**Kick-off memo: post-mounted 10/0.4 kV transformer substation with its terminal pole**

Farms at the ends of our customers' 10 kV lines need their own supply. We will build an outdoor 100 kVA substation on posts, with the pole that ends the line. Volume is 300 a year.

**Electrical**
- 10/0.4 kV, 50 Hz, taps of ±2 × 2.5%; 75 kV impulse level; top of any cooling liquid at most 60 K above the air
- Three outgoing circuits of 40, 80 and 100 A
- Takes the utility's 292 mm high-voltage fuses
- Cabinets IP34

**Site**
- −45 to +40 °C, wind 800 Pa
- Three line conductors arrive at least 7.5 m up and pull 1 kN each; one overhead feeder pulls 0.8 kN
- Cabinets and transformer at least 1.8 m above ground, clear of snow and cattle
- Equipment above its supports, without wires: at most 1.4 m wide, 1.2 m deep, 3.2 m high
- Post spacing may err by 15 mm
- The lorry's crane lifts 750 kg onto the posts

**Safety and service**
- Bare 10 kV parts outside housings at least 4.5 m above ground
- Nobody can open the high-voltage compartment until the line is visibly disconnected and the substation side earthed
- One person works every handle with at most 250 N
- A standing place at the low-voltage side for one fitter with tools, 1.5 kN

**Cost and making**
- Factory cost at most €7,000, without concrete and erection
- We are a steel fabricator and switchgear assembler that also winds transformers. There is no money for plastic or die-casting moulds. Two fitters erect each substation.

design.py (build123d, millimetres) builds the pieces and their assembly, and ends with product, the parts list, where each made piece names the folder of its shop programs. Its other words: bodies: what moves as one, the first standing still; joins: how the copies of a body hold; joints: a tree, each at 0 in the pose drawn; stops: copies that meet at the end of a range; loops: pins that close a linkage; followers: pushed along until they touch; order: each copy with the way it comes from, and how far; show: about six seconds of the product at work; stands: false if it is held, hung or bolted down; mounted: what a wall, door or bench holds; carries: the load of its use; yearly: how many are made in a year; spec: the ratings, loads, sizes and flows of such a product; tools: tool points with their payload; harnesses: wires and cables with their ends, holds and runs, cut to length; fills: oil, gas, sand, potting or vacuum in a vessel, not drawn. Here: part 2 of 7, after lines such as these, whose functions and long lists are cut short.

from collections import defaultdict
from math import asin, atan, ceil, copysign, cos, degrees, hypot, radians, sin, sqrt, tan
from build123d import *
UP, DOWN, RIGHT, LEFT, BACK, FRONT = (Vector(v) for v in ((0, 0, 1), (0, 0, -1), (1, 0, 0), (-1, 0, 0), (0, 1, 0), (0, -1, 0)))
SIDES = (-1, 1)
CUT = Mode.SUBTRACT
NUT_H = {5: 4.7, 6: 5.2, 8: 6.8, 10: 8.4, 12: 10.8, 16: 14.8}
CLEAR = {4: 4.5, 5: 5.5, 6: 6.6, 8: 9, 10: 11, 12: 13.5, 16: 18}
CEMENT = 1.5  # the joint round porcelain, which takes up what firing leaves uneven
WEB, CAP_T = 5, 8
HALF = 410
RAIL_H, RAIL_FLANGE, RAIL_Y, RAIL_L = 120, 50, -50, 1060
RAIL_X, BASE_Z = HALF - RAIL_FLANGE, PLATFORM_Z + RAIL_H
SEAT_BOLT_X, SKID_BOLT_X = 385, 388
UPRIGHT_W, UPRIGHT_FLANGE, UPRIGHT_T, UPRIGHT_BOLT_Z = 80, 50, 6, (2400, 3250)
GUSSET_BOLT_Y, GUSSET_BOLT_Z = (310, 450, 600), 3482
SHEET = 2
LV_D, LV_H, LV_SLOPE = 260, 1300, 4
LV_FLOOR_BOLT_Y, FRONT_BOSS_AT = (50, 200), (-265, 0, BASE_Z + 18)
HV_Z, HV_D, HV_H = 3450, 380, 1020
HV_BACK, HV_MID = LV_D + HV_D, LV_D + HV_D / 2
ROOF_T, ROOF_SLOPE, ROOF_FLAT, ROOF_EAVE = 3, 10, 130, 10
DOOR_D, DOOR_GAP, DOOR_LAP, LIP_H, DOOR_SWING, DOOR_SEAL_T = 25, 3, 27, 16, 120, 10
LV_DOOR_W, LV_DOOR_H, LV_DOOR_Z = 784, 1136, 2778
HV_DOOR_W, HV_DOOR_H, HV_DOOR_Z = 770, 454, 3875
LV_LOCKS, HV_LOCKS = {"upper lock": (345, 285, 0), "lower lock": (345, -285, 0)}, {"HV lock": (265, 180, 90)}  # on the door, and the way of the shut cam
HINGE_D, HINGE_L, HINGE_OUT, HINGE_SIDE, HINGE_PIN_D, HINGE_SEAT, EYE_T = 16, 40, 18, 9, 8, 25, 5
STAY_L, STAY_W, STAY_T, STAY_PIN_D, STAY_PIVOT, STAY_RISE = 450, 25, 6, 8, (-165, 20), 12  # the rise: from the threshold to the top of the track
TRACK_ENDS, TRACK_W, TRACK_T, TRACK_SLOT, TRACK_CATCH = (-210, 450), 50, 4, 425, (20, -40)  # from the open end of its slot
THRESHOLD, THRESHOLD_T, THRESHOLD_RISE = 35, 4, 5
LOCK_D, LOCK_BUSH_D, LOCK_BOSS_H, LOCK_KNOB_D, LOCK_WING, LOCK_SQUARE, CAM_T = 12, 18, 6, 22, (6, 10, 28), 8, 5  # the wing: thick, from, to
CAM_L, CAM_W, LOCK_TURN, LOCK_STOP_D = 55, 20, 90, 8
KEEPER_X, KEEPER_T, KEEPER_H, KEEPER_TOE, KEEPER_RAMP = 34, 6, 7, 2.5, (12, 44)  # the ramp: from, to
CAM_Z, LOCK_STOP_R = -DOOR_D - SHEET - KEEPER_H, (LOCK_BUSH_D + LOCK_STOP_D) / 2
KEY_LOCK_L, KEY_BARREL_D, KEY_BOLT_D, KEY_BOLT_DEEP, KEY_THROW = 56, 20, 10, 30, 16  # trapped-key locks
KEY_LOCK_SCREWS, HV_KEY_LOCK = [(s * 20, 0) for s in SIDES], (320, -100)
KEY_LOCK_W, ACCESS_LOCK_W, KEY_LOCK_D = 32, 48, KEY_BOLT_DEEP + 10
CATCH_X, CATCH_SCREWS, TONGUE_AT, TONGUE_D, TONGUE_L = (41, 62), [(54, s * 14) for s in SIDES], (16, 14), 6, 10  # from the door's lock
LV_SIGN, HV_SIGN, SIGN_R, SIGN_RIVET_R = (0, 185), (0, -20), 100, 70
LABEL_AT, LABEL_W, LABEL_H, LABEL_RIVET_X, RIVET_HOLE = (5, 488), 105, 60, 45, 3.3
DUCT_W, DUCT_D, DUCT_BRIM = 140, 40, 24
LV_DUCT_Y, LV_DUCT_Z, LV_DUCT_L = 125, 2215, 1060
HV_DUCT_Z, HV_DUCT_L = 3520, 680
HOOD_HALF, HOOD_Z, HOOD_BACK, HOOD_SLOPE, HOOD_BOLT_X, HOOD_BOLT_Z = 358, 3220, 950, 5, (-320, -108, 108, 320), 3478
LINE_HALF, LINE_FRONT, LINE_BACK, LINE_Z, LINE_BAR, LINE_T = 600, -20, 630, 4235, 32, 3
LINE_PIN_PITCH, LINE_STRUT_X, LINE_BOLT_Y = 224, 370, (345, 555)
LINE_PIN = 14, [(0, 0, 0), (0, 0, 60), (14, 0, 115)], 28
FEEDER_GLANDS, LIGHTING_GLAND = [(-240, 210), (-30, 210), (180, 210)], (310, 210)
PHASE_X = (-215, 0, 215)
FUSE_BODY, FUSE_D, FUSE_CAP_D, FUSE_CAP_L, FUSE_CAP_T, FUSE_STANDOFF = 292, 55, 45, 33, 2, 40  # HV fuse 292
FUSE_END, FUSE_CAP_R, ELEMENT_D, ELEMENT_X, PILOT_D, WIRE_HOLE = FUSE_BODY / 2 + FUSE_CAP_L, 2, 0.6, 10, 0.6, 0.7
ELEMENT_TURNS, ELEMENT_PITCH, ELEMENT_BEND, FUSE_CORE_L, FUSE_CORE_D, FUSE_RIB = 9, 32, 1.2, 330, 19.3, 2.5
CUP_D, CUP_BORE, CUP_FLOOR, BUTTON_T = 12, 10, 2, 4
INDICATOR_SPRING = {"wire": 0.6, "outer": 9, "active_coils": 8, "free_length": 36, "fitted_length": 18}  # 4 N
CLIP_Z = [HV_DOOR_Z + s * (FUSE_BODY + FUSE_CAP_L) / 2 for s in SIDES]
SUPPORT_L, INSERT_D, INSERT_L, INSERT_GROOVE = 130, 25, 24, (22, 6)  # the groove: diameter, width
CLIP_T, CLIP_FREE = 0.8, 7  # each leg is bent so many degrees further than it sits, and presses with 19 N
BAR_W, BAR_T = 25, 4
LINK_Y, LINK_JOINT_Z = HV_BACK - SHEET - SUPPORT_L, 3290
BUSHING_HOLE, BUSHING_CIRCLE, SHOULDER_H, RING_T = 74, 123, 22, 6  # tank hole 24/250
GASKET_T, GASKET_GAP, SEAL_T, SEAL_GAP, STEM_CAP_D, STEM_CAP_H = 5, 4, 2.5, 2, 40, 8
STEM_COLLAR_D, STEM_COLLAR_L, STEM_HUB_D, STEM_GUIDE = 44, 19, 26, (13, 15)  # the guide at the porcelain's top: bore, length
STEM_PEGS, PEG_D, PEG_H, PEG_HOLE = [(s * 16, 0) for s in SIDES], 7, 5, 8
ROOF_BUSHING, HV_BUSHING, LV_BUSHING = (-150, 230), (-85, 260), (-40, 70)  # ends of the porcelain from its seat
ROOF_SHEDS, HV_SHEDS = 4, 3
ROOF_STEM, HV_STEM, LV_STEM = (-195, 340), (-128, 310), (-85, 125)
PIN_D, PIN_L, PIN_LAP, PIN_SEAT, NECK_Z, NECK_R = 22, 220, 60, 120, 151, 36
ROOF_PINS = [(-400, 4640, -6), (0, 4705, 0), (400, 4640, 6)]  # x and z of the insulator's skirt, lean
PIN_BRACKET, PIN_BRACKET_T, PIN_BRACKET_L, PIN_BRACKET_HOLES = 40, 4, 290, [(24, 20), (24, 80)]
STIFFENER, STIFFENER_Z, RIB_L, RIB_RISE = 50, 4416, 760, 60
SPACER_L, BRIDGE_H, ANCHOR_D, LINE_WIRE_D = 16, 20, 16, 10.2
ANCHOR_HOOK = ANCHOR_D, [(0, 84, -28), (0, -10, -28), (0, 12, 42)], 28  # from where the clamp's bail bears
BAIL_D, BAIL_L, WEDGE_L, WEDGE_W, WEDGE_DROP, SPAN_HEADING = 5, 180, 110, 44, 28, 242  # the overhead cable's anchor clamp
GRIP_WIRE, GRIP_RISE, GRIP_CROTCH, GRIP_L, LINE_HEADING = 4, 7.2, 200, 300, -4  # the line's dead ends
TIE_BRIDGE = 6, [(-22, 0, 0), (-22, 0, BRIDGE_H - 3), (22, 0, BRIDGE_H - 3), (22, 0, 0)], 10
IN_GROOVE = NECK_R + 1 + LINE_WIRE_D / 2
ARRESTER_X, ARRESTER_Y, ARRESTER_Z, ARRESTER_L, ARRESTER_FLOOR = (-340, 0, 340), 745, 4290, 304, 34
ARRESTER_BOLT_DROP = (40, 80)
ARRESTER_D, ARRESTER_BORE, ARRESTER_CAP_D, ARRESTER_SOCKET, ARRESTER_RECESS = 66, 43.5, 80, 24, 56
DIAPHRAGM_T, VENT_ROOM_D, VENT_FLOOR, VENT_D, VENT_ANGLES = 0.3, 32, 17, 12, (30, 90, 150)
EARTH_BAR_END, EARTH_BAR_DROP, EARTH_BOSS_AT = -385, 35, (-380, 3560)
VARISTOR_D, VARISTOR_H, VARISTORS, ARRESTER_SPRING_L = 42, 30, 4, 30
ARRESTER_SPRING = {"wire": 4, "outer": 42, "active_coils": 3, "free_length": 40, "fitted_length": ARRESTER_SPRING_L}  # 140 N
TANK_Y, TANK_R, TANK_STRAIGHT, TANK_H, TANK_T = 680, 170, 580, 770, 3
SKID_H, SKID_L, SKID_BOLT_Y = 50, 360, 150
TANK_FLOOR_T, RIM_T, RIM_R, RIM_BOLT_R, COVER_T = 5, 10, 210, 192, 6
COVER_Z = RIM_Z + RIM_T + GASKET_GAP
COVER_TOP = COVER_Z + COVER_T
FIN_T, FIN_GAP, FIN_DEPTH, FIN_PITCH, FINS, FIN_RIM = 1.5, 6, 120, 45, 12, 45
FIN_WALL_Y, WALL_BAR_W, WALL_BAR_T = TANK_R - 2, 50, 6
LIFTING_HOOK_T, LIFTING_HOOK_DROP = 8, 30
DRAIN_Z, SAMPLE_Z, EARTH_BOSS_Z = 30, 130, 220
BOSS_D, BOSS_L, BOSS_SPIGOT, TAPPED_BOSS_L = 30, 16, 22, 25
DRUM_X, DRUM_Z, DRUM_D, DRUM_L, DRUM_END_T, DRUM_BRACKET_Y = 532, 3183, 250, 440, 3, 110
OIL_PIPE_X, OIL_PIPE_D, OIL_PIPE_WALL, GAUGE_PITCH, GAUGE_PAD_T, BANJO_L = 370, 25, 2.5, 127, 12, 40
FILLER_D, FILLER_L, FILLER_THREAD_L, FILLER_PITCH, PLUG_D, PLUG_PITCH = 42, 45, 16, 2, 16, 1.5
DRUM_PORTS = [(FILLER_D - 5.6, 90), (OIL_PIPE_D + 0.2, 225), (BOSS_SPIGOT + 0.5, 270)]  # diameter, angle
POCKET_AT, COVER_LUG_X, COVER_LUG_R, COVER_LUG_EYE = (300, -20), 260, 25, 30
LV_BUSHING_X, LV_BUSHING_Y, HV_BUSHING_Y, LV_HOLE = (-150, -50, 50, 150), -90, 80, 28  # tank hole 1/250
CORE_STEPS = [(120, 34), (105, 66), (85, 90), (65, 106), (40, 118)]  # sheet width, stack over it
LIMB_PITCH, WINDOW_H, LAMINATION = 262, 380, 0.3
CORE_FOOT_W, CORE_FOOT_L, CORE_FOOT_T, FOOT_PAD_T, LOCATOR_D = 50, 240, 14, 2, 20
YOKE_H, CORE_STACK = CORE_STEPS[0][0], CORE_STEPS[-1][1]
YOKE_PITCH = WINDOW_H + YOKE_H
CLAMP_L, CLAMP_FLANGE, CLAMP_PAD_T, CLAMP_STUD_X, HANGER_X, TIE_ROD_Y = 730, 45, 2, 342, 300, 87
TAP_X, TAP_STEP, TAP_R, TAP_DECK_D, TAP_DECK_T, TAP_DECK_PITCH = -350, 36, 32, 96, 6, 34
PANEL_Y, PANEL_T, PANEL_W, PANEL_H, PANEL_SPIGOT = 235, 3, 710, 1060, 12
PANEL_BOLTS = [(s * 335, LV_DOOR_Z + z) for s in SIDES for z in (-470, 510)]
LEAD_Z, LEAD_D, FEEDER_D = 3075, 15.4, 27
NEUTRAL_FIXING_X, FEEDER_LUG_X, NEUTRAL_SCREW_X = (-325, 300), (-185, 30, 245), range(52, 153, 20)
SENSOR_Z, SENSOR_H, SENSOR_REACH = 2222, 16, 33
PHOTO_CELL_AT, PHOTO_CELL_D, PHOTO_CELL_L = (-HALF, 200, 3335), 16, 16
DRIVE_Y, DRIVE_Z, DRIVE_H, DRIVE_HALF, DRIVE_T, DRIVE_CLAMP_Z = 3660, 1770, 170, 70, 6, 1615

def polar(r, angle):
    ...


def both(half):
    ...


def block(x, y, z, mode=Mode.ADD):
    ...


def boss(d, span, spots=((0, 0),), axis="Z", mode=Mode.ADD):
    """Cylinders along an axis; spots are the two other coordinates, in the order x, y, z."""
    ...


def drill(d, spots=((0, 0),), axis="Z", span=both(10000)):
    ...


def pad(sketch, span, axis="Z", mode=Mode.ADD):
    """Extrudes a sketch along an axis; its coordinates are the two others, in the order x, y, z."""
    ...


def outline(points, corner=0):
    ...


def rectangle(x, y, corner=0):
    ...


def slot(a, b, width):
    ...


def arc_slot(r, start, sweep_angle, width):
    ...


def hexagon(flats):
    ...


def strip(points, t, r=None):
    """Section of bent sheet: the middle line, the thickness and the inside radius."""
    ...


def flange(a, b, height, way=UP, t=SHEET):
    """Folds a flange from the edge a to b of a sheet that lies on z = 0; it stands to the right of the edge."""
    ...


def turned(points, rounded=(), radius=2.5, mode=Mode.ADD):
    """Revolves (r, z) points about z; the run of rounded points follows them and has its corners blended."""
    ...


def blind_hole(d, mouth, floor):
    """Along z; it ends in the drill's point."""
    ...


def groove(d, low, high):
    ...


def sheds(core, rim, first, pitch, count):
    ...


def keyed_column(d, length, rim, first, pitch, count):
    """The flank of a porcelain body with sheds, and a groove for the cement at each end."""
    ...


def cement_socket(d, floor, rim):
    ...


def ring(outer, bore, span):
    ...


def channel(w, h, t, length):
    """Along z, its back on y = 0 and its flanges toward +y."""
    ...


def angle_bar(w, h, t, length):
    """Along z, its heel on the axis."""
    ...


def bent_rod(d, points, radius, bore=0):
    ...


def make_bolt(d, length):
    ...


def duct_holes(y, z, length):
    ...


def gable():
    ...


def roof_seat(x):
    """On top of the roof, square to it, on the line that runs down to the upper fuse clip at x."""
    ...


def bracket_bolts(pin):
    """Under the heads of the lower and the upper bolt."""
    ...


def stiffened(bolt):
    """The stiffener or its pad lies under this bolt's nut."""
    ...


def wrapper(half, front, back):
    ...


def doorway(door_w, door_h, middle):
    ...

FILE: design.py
def rain_lip(door_w, door_h):
    """Half of the collar that stands in a doorway and meets the door's seal."""
    x, y = door_w / 2 - DOOR_LAP + SHEET / 2, door_h / 2 - DOOR_LAP + SHEET / 2
    with BuildPart() as part:
        pad(strip([(-x, 0), (-x, y), (x, y), (x, 0)], SHEET), (0, SHEET + LIP_H))
    return part.part


def sign_rivets(centre):
    return [(centre[0] + x, centre[1] + y) for x, y in (polar(SIGN_RIVET_R, 90 + 120 * k) for k in range(3))]


def door_tray(w, h, locks, sign):
    x, y = w / 2 - 2 * SHEET, h / 2 - 2 * SHEET
    block(both(x), both(y), (-SHEET, 0))
    for s in SIDES:
        flange((s * x, s * (1 - y)), (s * x, s * (y - 1)), DOOR_D - DOOR_GAP, DOWN)
        flange((s * (x - 1), s * y), (s * (1 - x), s * y), DOOR_D - DOOR_GAP, DOWN)
    drill(LOCK_BUSH_D + 0.2, [(x, y) for x, y, _ in locks.values()])
    drill(RIVET_HOLE, sign_rivets(sign))


def door_seal(w, h):
    x, y = w / 2 - DOOR_LAP + SHEET / 2, h / 2 - DOOR_LAP + SHEET / 2
    with BuildPart() as part:  # the lips press it in by 3
        pad(rectangle(both(x + 9), both(y + 9), 6), (0, DOOR_SEAL_T))
        pad(rectangle(both(x - 9), both(y - 9), 3), (0, DOOR_SEAL_T), mode=CUT)
    return part.part


def duct(length):
    x, brim = DUCT_W / 2 - SHEET / 2, DUCT_W / 2 + DUCT_BRIM
    low, high = SHEET / 2, DUCT_D - SHEET / 2
    with BuildPart() as part:
        pad(strip([(-brim, low), (-x, low), (-x, high), (x, high), (x, low), (brim, low)], SHEET), (0, length))
        drill(CLEAR[6], duct_holes(0, 0, length), "Y")
    return part.part


def make_lv_shell():
    rise = LV_D * tan(radians(LV_SLOPE))
    with BuildPart() as part:
        pad(wrapper(HALF, SHEET, LV_D), (SHEET, LV_H + rise))
        pad(outline([(0, LV_H), (LV_D, LV_H + rise), (0, LV_H + rise)]), both(HALF), "X", CUT)
        drill(25.3, [(x, LEAD_Z - BASE_Z) for x in LV_BUSHING_X], "Y")  # gland hole M25
        drill(CLEAR[10], [(s * SEAT_BOLT_X, z - BASE_Z) for s in SIDES for z in UPRIGHT_BOLT_Z], "Y")
        drill(CLEAR[6], duct_holes(LV_DUCT_Y, LV_DUCT_Z - BASE_Z, LV_DUCT_L), "X")
        drill(PANEL_SPIGOT + 0.2, [(x, z - BASE_Z) for x, z in PANEL_BOLTS], "Y")
        drill(CLEAR[6], [(x, SENSOR_Z - BASE_Z) for x in FEEDER_LUG_X], "Y")
        drill(PHOTO_CELL_D + 0.3, [(PHOTO_CELL_AT[1], PHOTO_CELL_AT[2] - BASE_Z)], "X", (-HALF, 0))
        for z in range(1020, 1120, 20):  # vents under the ducts
            pad(slot((LV_DUCT_Y - 45, z), (LV_DUCT_Y + 45, z), 8), both(HALF), "X", CUT)
    return part.part


def make_lv_front():
    with BuildPart() as part:
        block(both(HALF), (0, LV_H), (0, SHEET))
        doorway(LV_DOOR_W, LV_DOOR_H, LV_DOOR_Z - BASE_Z)
    return part.part


def make_lv_rain_lip():
    return rain_lip(LV_DOOR_W, LV_DOOR_H)


def make_lv_floor():
    with BuildPart() as part:
        block(both(HALF), (SHEET, LV_D), (0, SHEET))
        drill(CLEAR[10], [(s * SEAT_BOLT_X, y) for s in SIDES for y in LV_FLOOR_BOLT_Y])
        drill(40.3, FEEDER_GLANDS[::2])  # gland hole M40
        drill(25.3, [FEEDER_GLANDS[1], LIGHTING_GLAND])  # gland hole M25
    return part.part


def make_lv_roof():
    with BuildPart() as part:
        block(both(HALF), (-6, LV_D), (0, SHEET))
    return part.part


def make_grab_rail():
    with BuildPart() as part:
        pad(strip([(-290, 3), (-240, 3), (-170, 33), (170, 33), (240, 3), (290, 3)], 6, 8), both(12.5), "Y")
    return part.part


def make_lv_door():
    with BuildPart() as part:
        door_tray(LV_DOOR_W, LV_DOOR_H, LV_LOCKS, LV_SIGN)
        drill(RIVET_HOLE, [(LABEL_AT[0] + s * LABEL_RIVET_X, LABEL_AT[1]) for s in SIDES])
    return part.part


def make_lv_door_seal():
    return door_seal(LV_DOOR_W, LV_DOOR_H)


def make_lv_duct():
    return duct(LV_DUCT_L)


def make_duct_cap():
    with BuildPart() as part:
        pad(rectangle(both(DUCT_W / 2), (0, DUCT_D), 2), (0, SHEET))
    return part.part


def make_hv_shell():
    with BuildPart() as part:
        pad(wrapper(HALF, SHEET, HV_D), (SHEET, HV_H))
        pad(gable(), (0, HV_D), "Y", Mode.INTERSECT)
        drill(CLEAR[10], [(x, z - HV_Z) for x in PHASE_X for z in CLIP_Z], "Y")
        drill(CLEAR[8], [(x, HOOD_BOLT_Z - HV_Z) for x in HOOD_BOLT_X], "Y")
        drill(CLEAR[8], [(x, ARRESTER_Z - drop - HV_Z) for x in ARRESTER_X for drop in ARRESTER_BOLT_DROP], "Y")
        drill(CLEAR[10], [(y - LV_D, GUSSET_BOLT_Z - HV_Z) for y in GUSSET_BOLT_Y], "X")
        drill(CLEAR[8], [(y - LV_D, LINE_Z + LINE_BAR / 2 - HV_Z) for y in LINE_BOLT_Y], "X")
        drill(CLEAR[6], duct_holes(HV_D / 2, HV_DUCT_Z - HV_Z, HV_DUCT_L), "X")
    return part.part


def make_hv_front():
    with BuildPart() as part:
        pad(gable(), (0, SHEET))
        doorway(HV_DOOR_W, HV_DOOR_H, HV_DOOR_Z - HV_Z)
        drill(CLEAR[10], [(p.X, p.Z - HV_Z) for pin in ROOF_PINS for p in bracket_bolts(pin)])
        drill(CLEAR[5], [(x, z + HV_DOOR_Z - HV_Z) for x, z in shifted([HV_KEY_LOCK], CATCH_SCREWS)])  # under the door's edge
    return part.part


def make_front_stiffener():
    with BuildPart() as part:  # it leads the pull of the cable and the jumpers from the pin brackets into the side walls
        angle_bar(STIFFENER, STIFFENER, WEB, 2 * (HALF - SHEET))
        drill(CLEAR[10], [(STIFFENER_Z - p.Z, HALF - SHEET + p.X) for pin in ROOF_PINS for p in bracket_bolts(pin) if stiffened(p) and p.Z < STIFFENER_Z], "Y")
    return part.part


def make_stiffener_pad():
    bolt = bracket_bolts(ROOF_PINS[1])[1]
    with BuildPart() as part:  # it bridges from the stiffener to the roof, behind the bracket that anchors the cable
        block(both(ROOF_FLAT - 30), (0, HV_Z + HV_H - STIFFENER_Z), (0, WEB))
        drill(CLEAR[10], [(bolt.X, bolt.Z - STIFFENER_Z)])
    return part.part


def make_back_rib():
    return line_bar(RIB_L)  # it keeps the wall from springing when a fuse is pushed into its clips


def make_hv_rain_lip():
    return rain_lip(HV_DOOR_W, HV_DOOR_H)


def make_hv_floor():
    with BuildPart() as part:
        block(both(HALF), (SHEET, HV_D), (0, SHEET))
        pad(rectangle(both(HOOD_HALF - SHEET), (90, HV_D + 20), 10), (0, SHEET), mode=CUT)  # the links pass here
    return part.part


def make_hv_roof():
    knee = ROOF_FLAT + ROOF_T / 2 * tan(radians(ROOF_SLOPE / 2))
    eave = HALF + ROOF_EAVE
    fall = (eave - knee) * tan(radians(ROOF_SLOPE))
    with BuildPart() as part:
        middle = [(x, ROOF_T / 2 - drop) for x, drop in ((-eave, fall), (-knee, 0), (knee, 0), (eave, fall))]
        pad(strip(middle, ROOF_T), both(HV_D / 2 + ROOF_EAVE), "Y")
        with Locations(*[Pos(0, -HV_MID, -HV_Z - HV_H) * roof_seat(x) for x in PHASE_X]):
            Hole(BUSHING_HOLE / 2, 2 * ROOF_T)
    return part.part


def make_hv_door():
    with BuildPart() as part:
        door_tray(HV_DOOR_W, HV_DOOR_H, HV_LOCKS, HV_SIGN)
        key_lock_holes(Pos(*HV_KEY_LOCK))
    return part.part


def make_hv_door_seal():
    return door_seal(HV_DOOR_W, HV_DOOR_H)


def make_hv_duct():
    return duct(HV_DUCT_L)


def make_frame_knuckle():
    with BuildPart() as part:
        boss(HINGE_D, (-HINGE_L, 0))
        block(both(HINGE_D / 2), (0, HINGE_OUT), (-HINGE_L, 0))
        blind_hole(HINGE_PIN_D, 0, -HINGE_SEAT - 1)
    return part.part


def make_door_knuckle():
    with BuildPart() as part:
        boss(2 * HINGE_SIDE, (0, HINGE_L))
        chamfer(part.edges().sort_by(Axis.Z)[-1], 2)
        blind_hole(HINGE_PIN_D + 0.2, 0, 30)
    return part.part


def make_threshold():
    with BuildPart() as part:  # it leads the pull of the door's stay into the side walls
        angle_bar(THRESHOLD, THRESHOLD, THRESHOLD_T, 2 * (HALF - SHEET))
        drill(STAY_PIN_D + 0.3, [(STAY_PIVOT[1], HALF - SHEET + STAY_PIVOT[0])], "X")
    return part.part


def make_door_stay():
    with BuildPart() as part:
        pad(slot((0, 0), (STAY_L, 0), STAY_W), (0, STAY_T))
        drill(STAY_PIN_D, [(0, 0), (STAY_L, 0)])
    return part.part


def make_stay_track():
    with BuildPart() as part:  # a door that blows shut runs the stay's pin into the short branch, out of which a hand leads it
        pad(rectangle(TRACK_ENDS, both(TRACK_W / 2), 8), (-TRACK_T, 0))
        for end in ((TRACK_SLOT, 0), polar(*TRACK_CATCH)):
            pad(slot((0, 0), end, STAY_PIN_D + 0.5), (-TRACK_T, 0), mode=CUT)
    return part.part


def make_lock_bush():
    with BuildPart() as part:
        boss(24, (0, LOCK_BOSS_H))
        chamfer(part.edges().sort_by(Axis.Z)[-1], 2)
        ring(LOCK_BUSH_D, LOCK_D, (CAM_Z + 0.2, 0))
    return part.part


def lock_spindle_blank():
    with BuildPart() as part:
        boss(LOCK_D - 0.15, (CAM_Z - CAM_T + 0.5, LOCK_BOSS_H))
        boss(LOCK_KNOB_D, (LOCK_BOSS_H, LOCK_WING[2]))
        chamfer(part.edges().sort_by(Axis.Z)[-1], 1.5)
    return part.part


def make_lock_spindle():
    wing, *wing_span = LOCK_WING
    with BuildPart() as part:
        add(lock_spindle_blank())
        for s in SIDES:
            block((s * wing / 2, s * LOCK_KNOB_D), both(LOCK_KNOB_D), wing_span, CUT)
        drill(LOCK_D, span=(CAM_Z - CAM_T, CAM_Z))
        block(both(LOCK_SQUARE / 2), both(LOCK_SQUARE / 2), (CAM_Z - CAM_T + 0.5, CAM_Z))
        drill(5, span=(CAM_Z - CAM_T, CAM_Z + 10))
    return part.part


def make_lock_cam():
    with BuildPart() as part:  # the notch in its hub ends the quarter turn
        with BuildSketch() as plan:
            add(rectangle((0, CAM_L), both(CAM_W / 2)))
            Circle(LOCK_STOP_R + 1)
            fillet(plan.vertices(), 3)
        extrude(amount=-CAM_T)
        pad(arc_slot(LOCK_STOP_R, 180 - LOCK_TURN, LOCK_TURN, LOCK_STOP_D + 0.3), (-CAM_T, 0), mode=CUT)
        block(both(LOCK_SQUARE / 2 + 0.1), both(LOCK_SQUARE / 2 + 0.1), (-CAM_T, 0), CUT)
    return part.part


def make_lock_stop():
    with BuildPart() as part:
        boss(LOCK_STOP_D, (CAM_Z - CAM_T, -SHEET))
    return part.part


def make_lock_keeper():
    crest, toe = KEEPER_RAMP
    with BuildPart() as part:  # the cam climbs its ramp of 8 degrees and draws the door onto the seal
        pad(outline([(-crest, 0), (-crest, -KEEPER_H), (crest, -KEEPER_H), (toe, -KEEPER_TOE), (toe, 0)]), (0, KEEPER_T), "X")
    return part.part


def make_padlock_eye():
    with BuildPart() as part:
        pad(rectangle((0, 55), both(13), 3), (0, EYE_T))
        drill(13, [(42, 0)])
    return part.part


def key_lock_holes(face):
    with Locations(face):
        drill(KEY_BARREL_D + 0.5, span=both(DRIVE_T))
        drill(CLEAR[5], KEY_LOCK_SCREWS, span=both(DRIVE_T))


def key_lock(wide, barrel):
    """Its key comes out only when the bolt is shot."""
    with BuildPart() as part:
        pad(rectangle(both(KEY_LOCK_L / 2), both(wide / 2), 3), (-KEY_LOCK_D, 0))
        boss(KEY_BARREL_D, (-12, barrel))
        block(both(5), both(1.5), (-12, DRIVE_T), CUT)
        drill(5, KEY_LOCK_SCREWS, span=(-12, 0))
        drill(KEY_BOLT_D + 0.1, [(0, -KEY_BOLT_DEEP)], "X", (0, KEY_LOCK_L))
        drill(KEY_BOLT_D + 3, [(0, -KEY_BOLT_DEEP)], "X", (-KEY_THROW - 4, 0))
    return part.part


def make_key_lock():
    return key_lock(KEY_LOCK_W, DRIVE_T)


def make_load_lock():
    return key_lock(KEY_LOCK_W, 0)


def make_access_lock():
    with BuildPart() as part:  # its bolt stays barred, and its key trapped, until the catch's tongue is home in it
        add(key_lock(ACCESS_LOCK_W, DRIVE_T))
        drill(TONGUE_D + 3, [TONGUE_AT], span=(-KEY_LOCK_D, TONGUE_L + 2 - KEY_LOCK_D))
    return part.part


def make_access_catch():
    back = -KEY_LOCK_D - 2
    with BuildPart() as part:  # it is screwed behind the doorway's edge, takes the bolt, and reaches round the lock
        block(CATCH_X, both(ACCESS_LOCK_W / 2), (back, -DOOR_D))
        block((TONGUE_AT[0] - 8, CATCH_X[1]), both(ACCESS_LOCK_W / 2), (back - 6, back))
        boss(TONGUE_D, (back, TONGUE_L - KEY_LOCK_D), [TONGUE_AT])
        block((CATCH_X[0], CATCH_X[0] + 8), both(KEY_BOLT_D / 2 + 2), (2 - KEY_LOCK_D, -DOOR_D), CUT)
        drill(5, CATCH_SCREWS, span=(-DOOR_D - 12, -DOOR_D))
    return part.part


def make_key_lock_bolt():
    with BuildPart() as part:  # drawn back
        boss(KEY_BOLT_D, (-KEY_THROW, KEY_LOCK_L / 2 + 2), [(0, -KEY_BOLT_DEEP)], "X")
        boss(KEY_BOLT_D + 2, (-KEY_THROW - 4, -KEY_THROW), [(0, -KEY_BOLT_DEEP)], "X")
    return part.part


def make_interlock_key():
    with BuildPart() as part:
        block(both(5), both(1.5), (-12, 12))
        pad(rectangle(both(9), (10, 30), 4), both(1.5), "Y")
    return part.part


def make_access_lock_bolt():
    return make_key_lock_bolt()


def make_load_lock_bolt():
    return make_key_lock_bolt()


def make_load_key():
    return make_interlock_key()


def make_warning_plate():
    with BuildPart() as part:
        pad(outline([polar(SIGN_R, 90 + 120 * k) for k in range(3)], 5), (0, 1))
        drill(RIVET_HOLE, sign_rivets((0, 0)))
    return part.part


def make_rating_plate():
    with BuildPart() as part:
        pad(rectangle(both(LABEL_W / 2), both(LABEL_H / 2), 3), (0, 1))
        drill(RIVET_HOLE, [(s * LABEL_RIVET_X, 0) for s in SIDES])
    return part.part


def make_hood_wall():
    reach = HOOD_BACK - HV_BACK
    with BuildPart() as part:
        pad(wrapper(HOOD_HALF, 5 - HV_D, reach), (HOOD_Z - HV_Z, 0))
        pad(outline([(0, 0), (reach, 0), (reach, -reach * tan(radians(HOOD_SLOPE)))]), both(HOOD_HALF), "X", CUT)
    return part.part


def make_hood_lid():
    slope, lift = tan(radians(HOOD_SLOPE)), SHEET / 2 / cos(radians(HOOD_SLOPE))
    with BuildPart() as part:
        pad(strip([(SHEET / 2, 45), *[(y, lift - y * slope) for y in (SHEET / 2, HOOD_BACK - HV_BACK + 10)]], SHEET), both(HOOD_HALF + 5), "X")
        drill(CLEAR[8], [(x, HOOD_BOLT_Z - HV_Z) for x in HOOD_BOLT_X], "Y")
    return part.part


def line_bar(length):
    with BuildPart() as part:
        angle_bar(LINE_BAR, LINE_BAR, LINE_T, length)
    return part.part


def make_line_front_bar():
    return line_bar(2 * LINE_HALF)


def make_line_side_bar():
    return line_bar(LINE_BACK - LINE_FRONT - LINE_BAR)


def make_line_stub():
    return line_bar(LINE_HALF - LINE_BAR - HALF - WEB)


def make_line_strut():
    return line_bar(LV_D - LINE_FRONT - LINE_BAR)


def make_line_strap():
    with BuildPart() as part:
        block(both(HV_D / 2 - 4), both(22.5), (0, WEB))
        drill(CLEAR[8], [(y - HV_MID, 0) for y in LINE_BOLT_Y])
    return part.part


def make_line_pin():
    with BuildPart() as part:
        bent_rod(*LINE_PIN)
    return part.part


# Insulators, fuses and arresters

def make_pin_bracket():
    with BuildPart() as part:
        angle_bar(PIN_BRACKET, PIN_BRACKET, PIN_BRACKET_T, PIN_BRACKET_L)
        drill(CLEAR[10], PIN_BRACKET_HOLES, "Y")
    return part.part


def make_insulator_pin():
    with BuildPart() as part:
        boss(PIN_D, (-PIN_L, 0))
    return part.part


def make_spacer():
    with BuildPart() as part:
        ring(22, 10.5, (0, SPACER_L))
    return part.part


def make_pin_insulator():
    bore = PIN_D / 2 + CEMENT
    skirts = [(28, 40), (42, 0), (58, 0), (58, 14), (48, 52), (48, 66), (78, 60), (78, 72), (50, 92), (50, 104), (80, 102), (80, 114)]
    head = [(NECK_R, NECK_Z - 10), (NECK_R, NECK_Z + 10), (47, 167), (47, 181), (30, 190)]
    with BuildPart() as part:
        turned([(0, 190), (0, PIN_SEAT), (bore, PIN_SEAT), (bore, 40)], skirts + head, 4)
    return part.part


def make_side_tie():
    with BuildPart() as part:
        ring(2 * NECK_R + 1.4, 2 * NECK_R, both(5))
        boss(LINE_WIRE_D + 1.4, both(10), [(IN_GROOVE, 0)], "Y")
        drill(LINE_WIRE_D, [(IN_GROOVE, 0)], "Y")
    return part.part


def make_tie_bridge():
    with BuildPart() as part:
        bent_rod(*TIE_BRIDGE)
    return part.part


def make_anchor_bar():
    with BuildPart() as part:  # a hook
        bent_rod(*ANCHOR_HOOK)
    return part.part


def hairpin(d, r, reach, spread, z=0):
    """A wire round the origin, whose two legs run toward +x."""
    with BuildLine() as path:
        legs = [PolarLine((reach, s * spread, z), sqrt(reach ** 2 + spread ** 2 - r ** 2),
                          180 + s * degrees(atan(spread / reach) - asin(r / hypot(reach, spread)))) for s in SIDES]
        ThreePointArc(legs[0] @ 1, (-r, 0, z), legs[1] @ 1)
    with BuildSketch(Plane(legs[0] @ 0, z_dir=legs[0] % 0)) as section:
        Circle(d / 2)
    sweep(section.sketch, path.wire())


def make_anchor_clamp():
    half, bend = WEDGE_W / 2, (ANCHOR_D + BAIL_D) / 2 + 4
    with BuildPart() as part:  # the pull draws its wedges onto the cable
        hairpin(BAIL_D, bend, BAIL_L + 20, bend)
        pad(outline([(BAIL_L, -half - 5), (BAIL_L + WEDGE_L, -half), (BAIL_L + WEDGE_L, half), (BAIL_L, half + 5)], 4), (-WEDGE_DROP - half, BAIL_D + 2))
        drill(FEEDER_D, [(0, -WEDGE_DROP)], "X")
    return part.part


def make_dead_end_grip():
    with BuildPart() as part:  # its loop lies in the insulator's neck, and its helical legs, drawn as a sleeve, are wrapped on the conductor
        hairpin(GRIP_WIRE, NECK_R + GRIP_WIRE / 2, GRIP_CROTCH + 10, GRIP_WIRE - 1, GRIP_RISE)
        boss(LINE_WIRE_D + 2 * GRIP_WIRE, (GRIP_CROTCH, GRIP_CROTCH + GRIP_L), axis="X")
        drill(LINE_WIRE_D, axis="X", span=(GRIP_CROTCH, GRIP_CROTCH + GRIP_L))
    return part.part


def bushing_blank(ends, count):
    """Bushing 24/250: the tail passes a hole of 74, and a ring bears on the shoulder."""
    (tail, top), (guide, guide_l) = ends, STEM_GUIDE
    pitch = (top - 70) / count
    with BuildPart() as part:
        turned([(38, SHOULDER_H), (52, SHOULDER_H), (52, 0), (35, 0), (35, -30), (27, tail), (8, tail), (8, top - guide_l - 5), (guide / 2, top - guide_l), (guide / 2, top)],
               [(32, top), *sheds(38, 62, 62, pitch, count)[::-1]])
    return part.part


def pegged(porcelain, tail):
    floor = tail + PEG_H + 1
    with BuildPart() as part:
        add(porcelain)
        drill(PEG_HOLE, STEM_PEGS, span=(tail, floor))
        with Locations(*[(*p, floor) for p in STEM_PEGS]):
            Cone(PEG_HOLE / 2, 0, 0.3 * PEG_HOLE, align=(Align.CENTER, Align.CENTER, Align.MIN), mode=CUT)
    return part.part


def bushing(ends, count):
    return pegged(bushing_blank(ends, count), ends[0])


def stem(ends):
    with BuildPart() as part:  # M12 at both ends
        boss(12, ends)
        chamfer(part.edges().filter_by(GeomType.CIRCLE), 1)
    return part.part


def make_roof_bushing():
    return bushing(ROOF_BUSHING, ROOF_SHEDS)


def make_roof_stem():
    return stem(ROOF_STEM)


def bushing_studs():
    return [polar(BUSHING_CIRCLE / 2, 45 + 90 * k) for k in range(4)]


def make_bushing_clamp():
    with BuildPart() as part:  # half a ring, which goes in under the sheds
        ring(150, 80, (0, RING_T))
        block(both(80), (-80, 1), (0, RING_T), CUT)
        drill(CLEAR[10], bushing_studs()[:2])
    return part.part


def make_weld_stud():
    with BuildPart() as part:
        boss(10, (0, 45))
        boss(16, (0, 3))
    return part.part


def make_bushing_gasket():
    with BuildPart() as part:
        ring(104, 70, both(GASKET_T / 2))
    return part.part


def make_stem_seal():
    with BuildPart() as part:
        ring(STEM_CAP_D, 12, both(SEAL_T / 2))
    return part.part


def make_stem_cap():
    with BuildPart() as part:
        turned([(6.25, 0), (STEM_CAP_D / 2, 0), (STEM_CAP_D / 2, 3), (14, STEM_CAP_H), (6.25, STEM_CAP_H)])
    return part.part


def stem_collar_blank(top=PEG_H):
    with BuildPart() as part:
        ring(STEM_COLLAR_D, 12.1, (-STEM_CAP_H, top))
        ring(STEM_HUB_D, 12.1, (-STEM_COLLAR_L, 0))
    return part.part


def make_stem_collar():
    with BuildPart() as part:  # its pegs centre the stem and key it in the porcelain; oil rises through the slot
        add(stem_collar_blank(0))
        boss(PEG_D, (0, PEG_H), STEM_PEGS)
        block(both(1.5), (0, STEM_COLLAR_D), (-2, 0), CUT)
    return part.part


def make_fuse_support():
    with BuildPart() as part:
        turned([(0, SUPPORT_L), (0, 0)], [(40, 0), (40, 14), (30, 22), *sheds(30, 40, 34, 28, 3), (28, SUPPORT_L)])
        drill(INSERT_D + 2 * CEMENT, span=(0, INSERT_L))
        drill(INSERT_D + 2 * CEMENT, span=(SUPPORT_L - INSERT_L, SUPPORT_L))
    return part.part


def make_support_insert():
    waist, width = INSERT_GROOVE
    with BuildPart() as part:  # the cement keys into its groove
        ring(INSERT_D, 10, (0, INSERT_L))
        groove(waist, (INSERT_L - width) / 2, (INSERT_L + width) / 2)
    return part.part


def make_fuse_clip():
    t, r, wrap = CLIP_T, FUSE_CAP_D / 2 - 0.2, 22
    crest = (r + t / 2) / cos(radians(wrap))
    waist, throat = (crest - reach * tan(radians(wrap)) for reach in (16, 11))
    leg = [(waist, t / 2), (waist, FUSE_STANDOFF - 16), (crest, FUSE_STANDOFF), (throat, FUSE_STANDOFF + 11), (throat + 5, FUSE_STANDOFF + 21)]
    with BuildPart() as part:  # HV clips 292: each leg bears on the cap along two lines
        pad(strip([(-x, z) for x, z in leg[::-1]] + leg, t, 2.5), both(14), "Y")
        drill(CLEAR[10])
    return part.part


def make_fuse_tube():
    with BuildPart() as part:
        boss(FUSE_CAP_D - 2 * FUSE_CAP_T - CEMENT, both(FUSE_END - FUSE_CAP_T))
        chamfer(part.edges().filter_by(GeomType.CIRCLE), FUSE_CAP_R)
        ring(FUSE_D, 29, both(FUSE_BODY / 2))
    return part.part


def fuse_cap(hole):
    bore, floor = FUSE_CAP_D / 2 - FUSE_CAP_T, FUSE_CAP_L - FUSE_CAP_T
    with BuildPart() as part:
        boss(FUSE_CAP_D, (0, FUSE_CAP_L))
        fillet(part.edges().sort_by(Axis.Z)[-1], FUSE_CAP_R + FUSE_CAP_T)
        turned([(0, floor), (0, 0), (bore, 0)], [(bore, floor)], FUSE_CAP_R, CUT)
        drill(hole)
        drill(WIRE_HOLE, [(ELEMENT_X, ELEMENT_BEND)])
    return part.part


def make_fuse_cap():
    return fuse_cap(WIRE_HOLE)


def make_indicator_cap():
    return fuse_cap(CUP_D + 0.1)


def make_indicator_cup():
    depth = BUTTON_T + INDICATOR_SPRING["fitted_length"]
    with BuildPart() as part:
        ring(CUP_D, WIRE_HOLE, (0, depth + CUP_FLOOR))
        drill(CUP_BORE, span=(0, depth))
    return part.part


def make_indicator_spring():
    return coil_spring(INDICATOR_SPRING)


def make_indicator_button():
    with BuildPart() as part:  # it springs out when the pilot wire melts
        ring(CUP_BORE - 0.2, WIRE_HOLE, (0, BUTTON_T))
    return part.part


def make_pilot_wire():
    with BuildPart() as part:
        boss(PILOT_D, both(FUSE_END))
    return part.part


def make_fuse_core():
    tip = (FUSE_CORE_D - FUSE_RIB) / 2
    with BuildPart() as part:  # the element touches only its six ribs, and the pilot wire runs in its bore
        for angle in (30, 90, 150):
            pad(slot(polar(-tip, angle), polar(tip, angle), FUSE_RIB), (-FUSE_CORE_L, 0))
        ring(8, 3, (-FUSE_CORE_L, 0))
    return part.part


def make_fuse_element():
    half = ELEMENT_TURNS * ELEMENT_PITCH / 2
    with BuildPart() as part:
        with BuildLine() as path:
            coil = Helix(ELEMENT_PITCH, 2 * half, ELEMENT_X, (0, 0, -half))
            for end, s in enumerate(SIDES):
                way = coil % end * s
                knee = coil @ end + way * (ELEMENT_BEND / abs(way.Y))
                FilletPolyline(coil @ end, knee, (knee.X, knee.Y, s * FUSE_END), radius=ELEMENT_BEND)
        with BuildSketch(Plane((knee.X, knee.Y, FUSE_END))) as section:
            Circle(ELEMENT_D / 2)
        sweep(section.sketch, path.wire())
    return part.part


def upper_link(x):
    reach = (roof_seat(x).position - Vector(x, HV_MID, CLIP_Z[1])).length
    foot = reach + foot_height(ROOF_BUSHING) - BAR_T / 2
    leg = LINK_Y - HV_MID - BAR_T / 2
    with BuildPart() as part:
        pad(strip([(-16, foot), (leg, foot), (leg, -16)], BAR_T, 6), both(BAR_W / 2), "X")
        drill(CLEAR[12])
        drill(CLEAR[10], axis="Y")
    return part.part


def make_middle_link():
    return upper_link(PHASE_X[1])


def make_outer_link():
    return upper_link(PHASE_X[2])


def terminal_height(ends):
    """The face that a lug or link lies on, above a bushing's seat."""
    return GASKET_GAP + ends[1] + SEAL_GAP + STEM_CAP_H + NUT_H[12]


def foot_height(ends):
    """The same at the stem's lower end."""
    return GASKET_GAP + ends[0] - STEM_COLLAR_L


def make_down_link():
    with BuildPart() as part:
        pad(slot((0, 0), (0, LINK_JOINT_Z - CLIP_Z[0]), BAR_W), (0, BAR_T))
        drill(CLEAR[10], [(0, 0), (0, LINK_JOINT_Z - CLIP_Z[0])])
    return part.part


def make_transformer_link():
    joint = LINK_JOINT_Z - COVER_TOP - terminal_height(HV_BUSHING)
    reach = TANK_Y + HV_BUSHING_Y - LINK_Y
    with BuildPart() as part:
        pad(strip([(BAR_T / 2, joint + 14), (BAR_T / 2, BAR_T / 2), (reach + 16, BAR_T / 2)], BAR_T, 6), both(BAR_W / 2), "X")
        drill(CLEAR[12], [(0, reach)])
        drill(CLEAR[10], [(0, joint)], "Y")
    return part.part


def make_arrester_bracket():
    reach = ARRESTER_Y - HV_BACK
    with BuildPart() as part:
        pad(strip([(WEB / 2, -100), (WEB / 2, -WEB / 2), (reach + 35, -WEB / 2)], WEB, 6), both(30), "X")
        drill(CLEAR[10], [(0, reach)])
        drill(CLEAR[8], [(0, -drop) for drop in ARRESTER_BOLT_DROP], "Y")
    return part.part


def make_surge_earth_bar():
    with BuildPart() as part:  # it joins the arresters' feet
        pad(strip([(EARTH_BAR_END, -EARTH_BAR_DROP - 18), (EARTH_BAR_END, -BAR_T / 2), (ARRESTER_X[2] + 20, -BAR_T / 2)], BAR_T, 5), both(BAR_W / 2), "Y")
        drill(CLEAR[10], [(x, 0) for x in ARRESTER_X])
        drill(CLEAR[10], [(0, -EARTH_BAR_DROP)], "X")
    return part.part


def make_arrester_housing():
    with BuildPart() as part:
        turned([(ARRESTER_BORE / 2, ARRESTER_L), (ARRESTER_BORE / 2, 0)], keyed_column(ARRESTER_D, ARRESTER_L, 50, 35, 42, 6))
    return part.part


def arrester_end(recess):
    """The porcelain stops on the ledge round the recess when the gasket is squeezed by a fifth."""
    with BuildPart() as part:
        boss(ARRESTER_CAP_D, (0, ARRESTER_FLOOR + ARRESTER_SOCKET))
        chamfer(part.edges().sort_by(Axis.Z)[0], 7)
        cement_socket(ARRESTER_D, ARRESTER_FLOOR, ARRESTER_FLOOR + ARRESTER_SOCKET)
        drill(ARRESTER_RECESS, span=(ARRESTER_FLOOR - recess, ARRESTER_FLOOR))
    return part.part


def make_arrester_cap():
    with BuildPart() as part:
        add(arrester_end(SEAL_GAP))
        drill(10, span=(0, 19))
    return part.part


def arrester_foot_blank():
    with BuildPart() as part:
        add(arrester_end(SEAL_GAP + DIAPHRAGM_T))
        drill(VENT_ROOM_D, span=(VENT_FLOOR, ARRESTER_FLOOR))
        drill(10)
    return part.part


def make_arrester_foot():
    with BuildPart() as part:  # its vents blow away from the cabinet and the deck
        add(arrester_foot_blank())
        with Locations(*[Rot(0, 0, angle) for angle in VENT_ANGLES]):
            drill(VENT_D, [(0, VENT_FLOOR + VENT_D / 2 + 0.5)], "X", (0, ARRESTER_CAP_D))
    return part.part


def make_bursting_disc():
    with BuildPart() as part:  # an arc inside bursts it at about 25 bar, a quarter of what the porcelain bears
        boss(ARRESTER_RECESS - 0.5, (0, DIAPHRAGM_T))
    return part.part


def make_arrester_gasket():
    with BuildPart() as part:
        ring(ARRESTER_RECESS - 1, ARRESTER_BORE + 2.5, both(SEAL_T / 2))
    return part.part


def make_varistor():
    with BuildPart() as part:
        boss(VARISTOR_D, (0, VARISTOR_H))
    return part.part


def make_arrester_spacer():
    with BuildPart() as part:
        ring(42.4, 34.4, (0, ARRESTER_L + 2 * SEAL_GAP - VARISTORS * VARISTOR_H - ARRESTER_SPRING_L))
    return part.part


def make_arrester_spring():
    return coil_spring(ARRESTER_SPRING)


# Transformer

def oval(r):
    return slot((-TANK_STRAIGHT / 2, 0), (TANK_STRAIGHT / 2, 0), 2 * r)


def rim_bolts():
    straight = [(k * TANK_STRAIGHT / 5, s * RIM_BOLT_R) for s in SIDES for k in range(-2, 3)]
    return straight + [(s * (TANK_STRAIGHT / 2 + x), y) for s in SIDES for x, y in (polar(RIM_BOLT_R, a) for a in range(-75, 90, 30))]


def make_tank_floor():
    with BuildPart() as part:
        pad(oval(TANK_R + 6), (-TANK_FLOOR_T, 0))
    return part.part


def make_skid():
    with BuildPart() as part:
        channel(SKID_H, RAIL_FLANGE, WEB, SKID_L)
        drill(CLEAR[12], [(HALF - SKID_BOLT_X, SKID_L / 2 + s * SKID_BOLT_Y) for s in SIDES], "X", (-SKID_H, 0))
    return part.part


def make_tank_end():
    with BuildPart() as part:
        ring(2 * TANK_R, 2 * (TANK_R - TANK_T), (0, TANK_H))
        split(bisect_by=Plane.YZ)
    return part.part


def make_drain_end():
    with BuildPart() as part:
        add(make_tank_end())
        drill(BOSS_SPIGOT + 0.5, [(0, DRAIN_Z), (0, SAMPLE_Z)], "X")
    return part.part

def make_fin_wall():
    fin = FIN_GAP + 2 * FIN_T
    first = (TANK_STRAIGHT - (FINS - 1) * FIN_PITCH) / 2
    with BuildPart() as part:
        block((0, TANK_STRAIGHT), (0, FIN_T), (0, TANK_H))
        with Locations(*[(first + k * FIN_PITCH, 0, TANK_H / 2) for k in range(FINS)]):
            rooted = (Align.CENTER, Align.MIN, Align.CENTER)
            Box(fin, FIN_DEPTH, TANK_H - 2 * FIN_RIM, align=rooted)
            Box(FIN_GAP, FIN_DEPTH - FIN_T, TANK_H - 2 * (FIN_RIM + FIN_T), align=rooted, mode=CUT)
    return part.part


def make_wall_bar():
    with BuildPart() as part:  # it carries the ends of the fins against the oil's pressure
        block((0, TANK_STRAIGHT), (-WALL_BAR_T, 0), (0, WALL_BAR_W))
    return part.part


def make_tank_rim():
    with BuildPart() as part:
        pad(oval(RIM_R), (0, RIM_T))
        pad(oval(FIN_WALL_Y - WALL_BAR_T), (0, RIM_T), mode=CUT)
        drill(CLEAR[10], rim_bolts())
    return part.part


def make_cover_gasket():
    with BuildPart() as part:
        pad(oval(RIM_R - 3), both(GASKET_T / 2))
        pad(oval(TANK_R + 1), both(GASKET_T / 2), mode=CUT)
        drill(CLEAR[10], rim_bolts())
    return part.part


def gasket_stop_line():
    y = TANK_R - TANK_T
    x = TANK_STRAIGHT / 2 + y
    return GASKET_GAP, [(10, -y, 0), (x, -y, 0), (x, y, 0), (-x, y, 0), (-x, -y, 0), (-10, -y, 0)], y - 2


def make_gasket_stop():
    with BuildPart() as part:  # the cover comes down on it when the gasket is squeezed by a fifth
        bent_rod(*gasket_stop_line())
    return part.part


def make_core_locator():
    with BuildPart() as part:  # it keeps the core's foot from shifting on the road
        boss(LOCATOR_D, (0, CORE_FOOT_T - 1))
        chamfer(part.edges().sort_by(Axis.Z)[-1], 5)
    return part.part


def make_lifting_hook():
    claw = [(0, -95), (14, -95), (40, -35), (76, -35), (76, -62), (62, -70), (72, -88), (104, -72), (104, -20), (80, 0)]
    with BuildPart() as part:  # its neck bears under the tank's rim
        pad(outline(claw + [(32, 0), (32, LIFTING_HOOK_DROP), (0, LIFTING_HOOK_DROP)], 5), both(LIFTING_HOOK_T / 2))
    return part.part


def make_plug_boss():
    with BuildPart() as part:
        boss(BOSS_D, (0, BOSS_L))
        ring(BOSS_SPIGOT, PLUG_D, (-TANK_T, 0))
    return part.part


def make_oil_plug():
    with BuildPart() as part:
        boss(PLUG_D, (-12, 0))
        boss(22, (0, 3))
        pad(hexagon(17), (3, 9))
    return part.part


def make_tapped_boss():
    with BuildPart() as part:
        ring(25, 12, (0, TAPPED_BOSS_L))
    return part.part


def make_earth_boss():
    return make_tapped_boss()


def make_tank_cover():
    with BuildPart() as part:
        pad(oval(RIM_R), (0, COVER_T))
        drill(CLEAR[10], rim_bolts())
        drill(BUSHING_HOLE, [(x, HV_BUSHING_Y) for x in PHASE_X])
        drill(LV_HOLE, [(x, LV_BUSHING_Y) for x in LV_BUSHING_X])
        drill(OIL_PIPE_D + 0.2, [(OIL_PIPE_X, 0)])
        drill(30.2, [(TAP_X, 0)])
        drill(16.2, [POCKET_AT])
    return part.part


def make_cover_lug():
    with BuildPart() as part:  # the core and coils are lifted out of the tank by it
        block(both(COVER_LUG_R), (-COVER_LUG_EYE, 0), both(CAP_T / 2))
        ring(2 * COVER_LUG_R, 22, both(CAP_T / 2))
    return part.part


def make_thermometer_pocket():
    with BuildPart() as part:
        boss(16, (-70, 0))
        boss(24, (0, 20))
        drill(11, span=(-62, 20))
    return part.part


def make_conservator_shell():
    with BuildPart() as part:
        ring(DRUM_D, DRUM_D - 2 * SHEET, both(DRUM_L / 2))
        for d, angle in DRUM_PORTS:
            with Locations(Rot(0, 0, angle)):
                drill(d, axis="X", span=(0, DRUM_D))
    return part.part


def make_conservator_front():
    with BuildPart() as part:
        boss(DRUM_D - 2 * SHEET - 0.2, (0, DRUM_END_T))
    return part.part


def make_conservator_back():
    with BuildPart() as part:
        boss(DRUM_D + 20, (0, COVER_T))
        drill(12.5, [(0, s * GAUGE_PITCH / 2) for s in SIDES])
    return part.part


def make_gauge_pad():
    with BuildPart() as part:  # inside the conservator
        block(both(15), both(GAUGE_PITCH / 2 + 18), (0, GAUGE_PAD_T))
        drill(12, [(0, s * GAUGE_PITCH / 2) for s in SIDES])
    return part.part


def make_oil_gauge():
    with BuildPart() as part:
        pad(slot((0, -GAUGE_PITCH / 2), (0, GAUGE_PITCH / 2), 30), (0, 18))
        drill(12.2, [(0, s * GAUGE_PITCH / 2) for s in SIDES])
        drill(8, [(0, 9)], "Y", both(GAUGE_PITCH / 2))
    return part.part


def make_banjo_bolt():
    with BuildPart() as part:
        add(make_bolt(12, BANJO_L))
        drill(5, span=(-BANJO_L, -6))
        drill(4, [(0, -9)], "Y")
    return part.part


def make_filler_neck():
    with BuildPart() as part:
        boss(FILLER_D, (0, FILLER_L))
        ring(FILLER_D - 6, 30, (-5, 0))
    return part.part


def make_breather_cap():
    with BuildPart() as part:
        boss(86, (0, 30))
        fillet(part.edges().sort_by(Axis.Z)[-1], 6)
        drill(FILLER_D, span=(0, FILLER_THREAD_L))
        drill(30, span=(0, 24))
        drill(4, [(0, 21)], "X", both(34))
        drill(4, [(s * 31, 0) for s in SIDES], span=(0, 22))
    return part.part


def saddle(way):
    rise = DRUM_Z - COVER_TOP
    foot, shoulder = Vector(-5, 0), Vector(90, 150)
    with BuildPart() as part:
        pad(outline([(-190, 0), foot, shoulder, (-115, 190)]), (0, way.Z * SHEET))
        drill(DRUM_D, [(0, rise)])
        flange(foot + (shoulder - foot) * 0.05, foot + (shoulder - foot) * 0.72, 24, way)
    return part.part


def make_front_saddle():
    return saddle(DOWN)


def make_rear_saddle():
    return saddle(UP)


def oil_pipe_line():
    run, rise = DRUM_X - OIL_PIPE_X, DRUM_Z - COVER_Z
    short, _ = polar(DRUM_D / 2 - 15, 45)
    return OIL_PIPE_D, [(0, 0, 0), (0, 0, rise - run), (run - short, 0, rise - short)], 50


def make_oil_pipe():
    with BuildPart() as part:  # it stands proud inside the conservator, so that sludge stays there
        bent_rod(*oil_pipe_line(), OIL_PIPE_D - 2 * OIL_PIPE_WALL)
    return part.part


def make_hv_bushing():
    return bushing(HV_BUSHING, HV_SHEDS)


def make_hv_stem():
    return stem(HV_STEM)


def make_lv_bushing():
    top = LV_BUSHING[1]
    with BuildPart() as part:  # bushing 1/250
        turned([(25, 0), (13, 0), (13, -25), (STEM_GUIDE[0] / 2, -25), (STEM_GUIDE[0] / 2, top)], [(22, top), *sheds(22, 32, 28, 36, 1)[::-1]])
    return part.part


def lv_bushing_foot_blank():
    high = -LV_BUSHING[0] - GASKET_GAP - COVER_T
    with BuildPart() as part:
        turned([(13.5, high), (13.5, 12), (7, 12), (7, 0)], [(25, 0), (25, high)])
    return part.part


def make_lv_bushing_foot():
    return pegged(lv_bushing_foot_blank(), 0)


def make_lv_gasket():
    with BuildPart() as part:
        ring(50, 26, both(GASKET_T / 2))
    return part.part


def make_lv_stem():
    return stem(LV_STEM)


def core_stack(sheet):
    """The stepped section, packet by packet; sheet gives a lamination's corners from its half width."""
    inner = [0] + [stack for _, stack in CORE_STEPS]
    with BuildPart() as part:
        for (width, stack), below in zip(CORE_STEPS, inner):
            for s in SIDES:
                pad(outline(sheet(width / 2)), (s * below / 2, s * stack / 2), "Y")
    return part.part


def make_core_yoke():
    p = LIMB_PITCH
    return core_stack(lambda w: [(-p - w, -w), (p + w, -w), (p - w, w), (w, w), (0, 0), (-w, w), (w - p, w)])


def make_outer_limb():
    return core_stack(lambda w: [(w, -w), (w, YOKE_PITCH + w), (-w, YOKE_PITCH - w), (-w, w)])


def make_middle_limb():
    return core_stack(lambda w: [(0, 0), (w, w), (w, YOKE_PITCH - w), (0, YOKE_PITCH), (-w, YOKE_PITCH - w), (-w, w)])


def make_yoke_clamp():
    with BuildPart() as part:
        channel(YOKE_H, CLAMP_FLANGE, WEB, CLAMP_L)
        drill(CLEAR[12], [(0, CLAMP_L / 2 + s * CLAMP_STUD_X) for s in SIDES], "Y")
        drill(CLEAR[12], [(TIE_ROD_Y - CORE_STACK / 2 - CLAMP_PAD_T, CLAMP_L / 2 + s * x) for s in SIDES for x in (LIMB_PITCH / 2, HANGER_X)], "X")
    return part.part


def make_clamp_pad():
    with BuildPart() as part:
        block(both(CLAMP_L / 2), both(YOKE_H / 2), (0, CLAMP_PAD_T))
        drill(CLEAR[12], [(s * CLAMP_STUD_X, 0) for s in SIDES])
    return part.part


def make_core_foot():
    with BuildPart() as part:
        block(both(CORE_FOOT_W / 2), both(CORE_FOOT_L / 2), (0, CORE_FOOT_T))
        drill(12, [(0, s * TIE_ROD_Y) for s in SIDES])
        drill(LOCATOR_D + 2)
    return part.part


def make_foot_pad():
    with BuildPart() as part:  # it keeps the foot from bridging the edges of the laminations
        block(both(CORE_FOOT_W / 2), both(CORE_FOOT_L / 2), (0, FOOT_PAD_T))
        drill(CLEAR[12], [(0, s * TIE_ROD_Y) for s in SIDES])
    return part.part
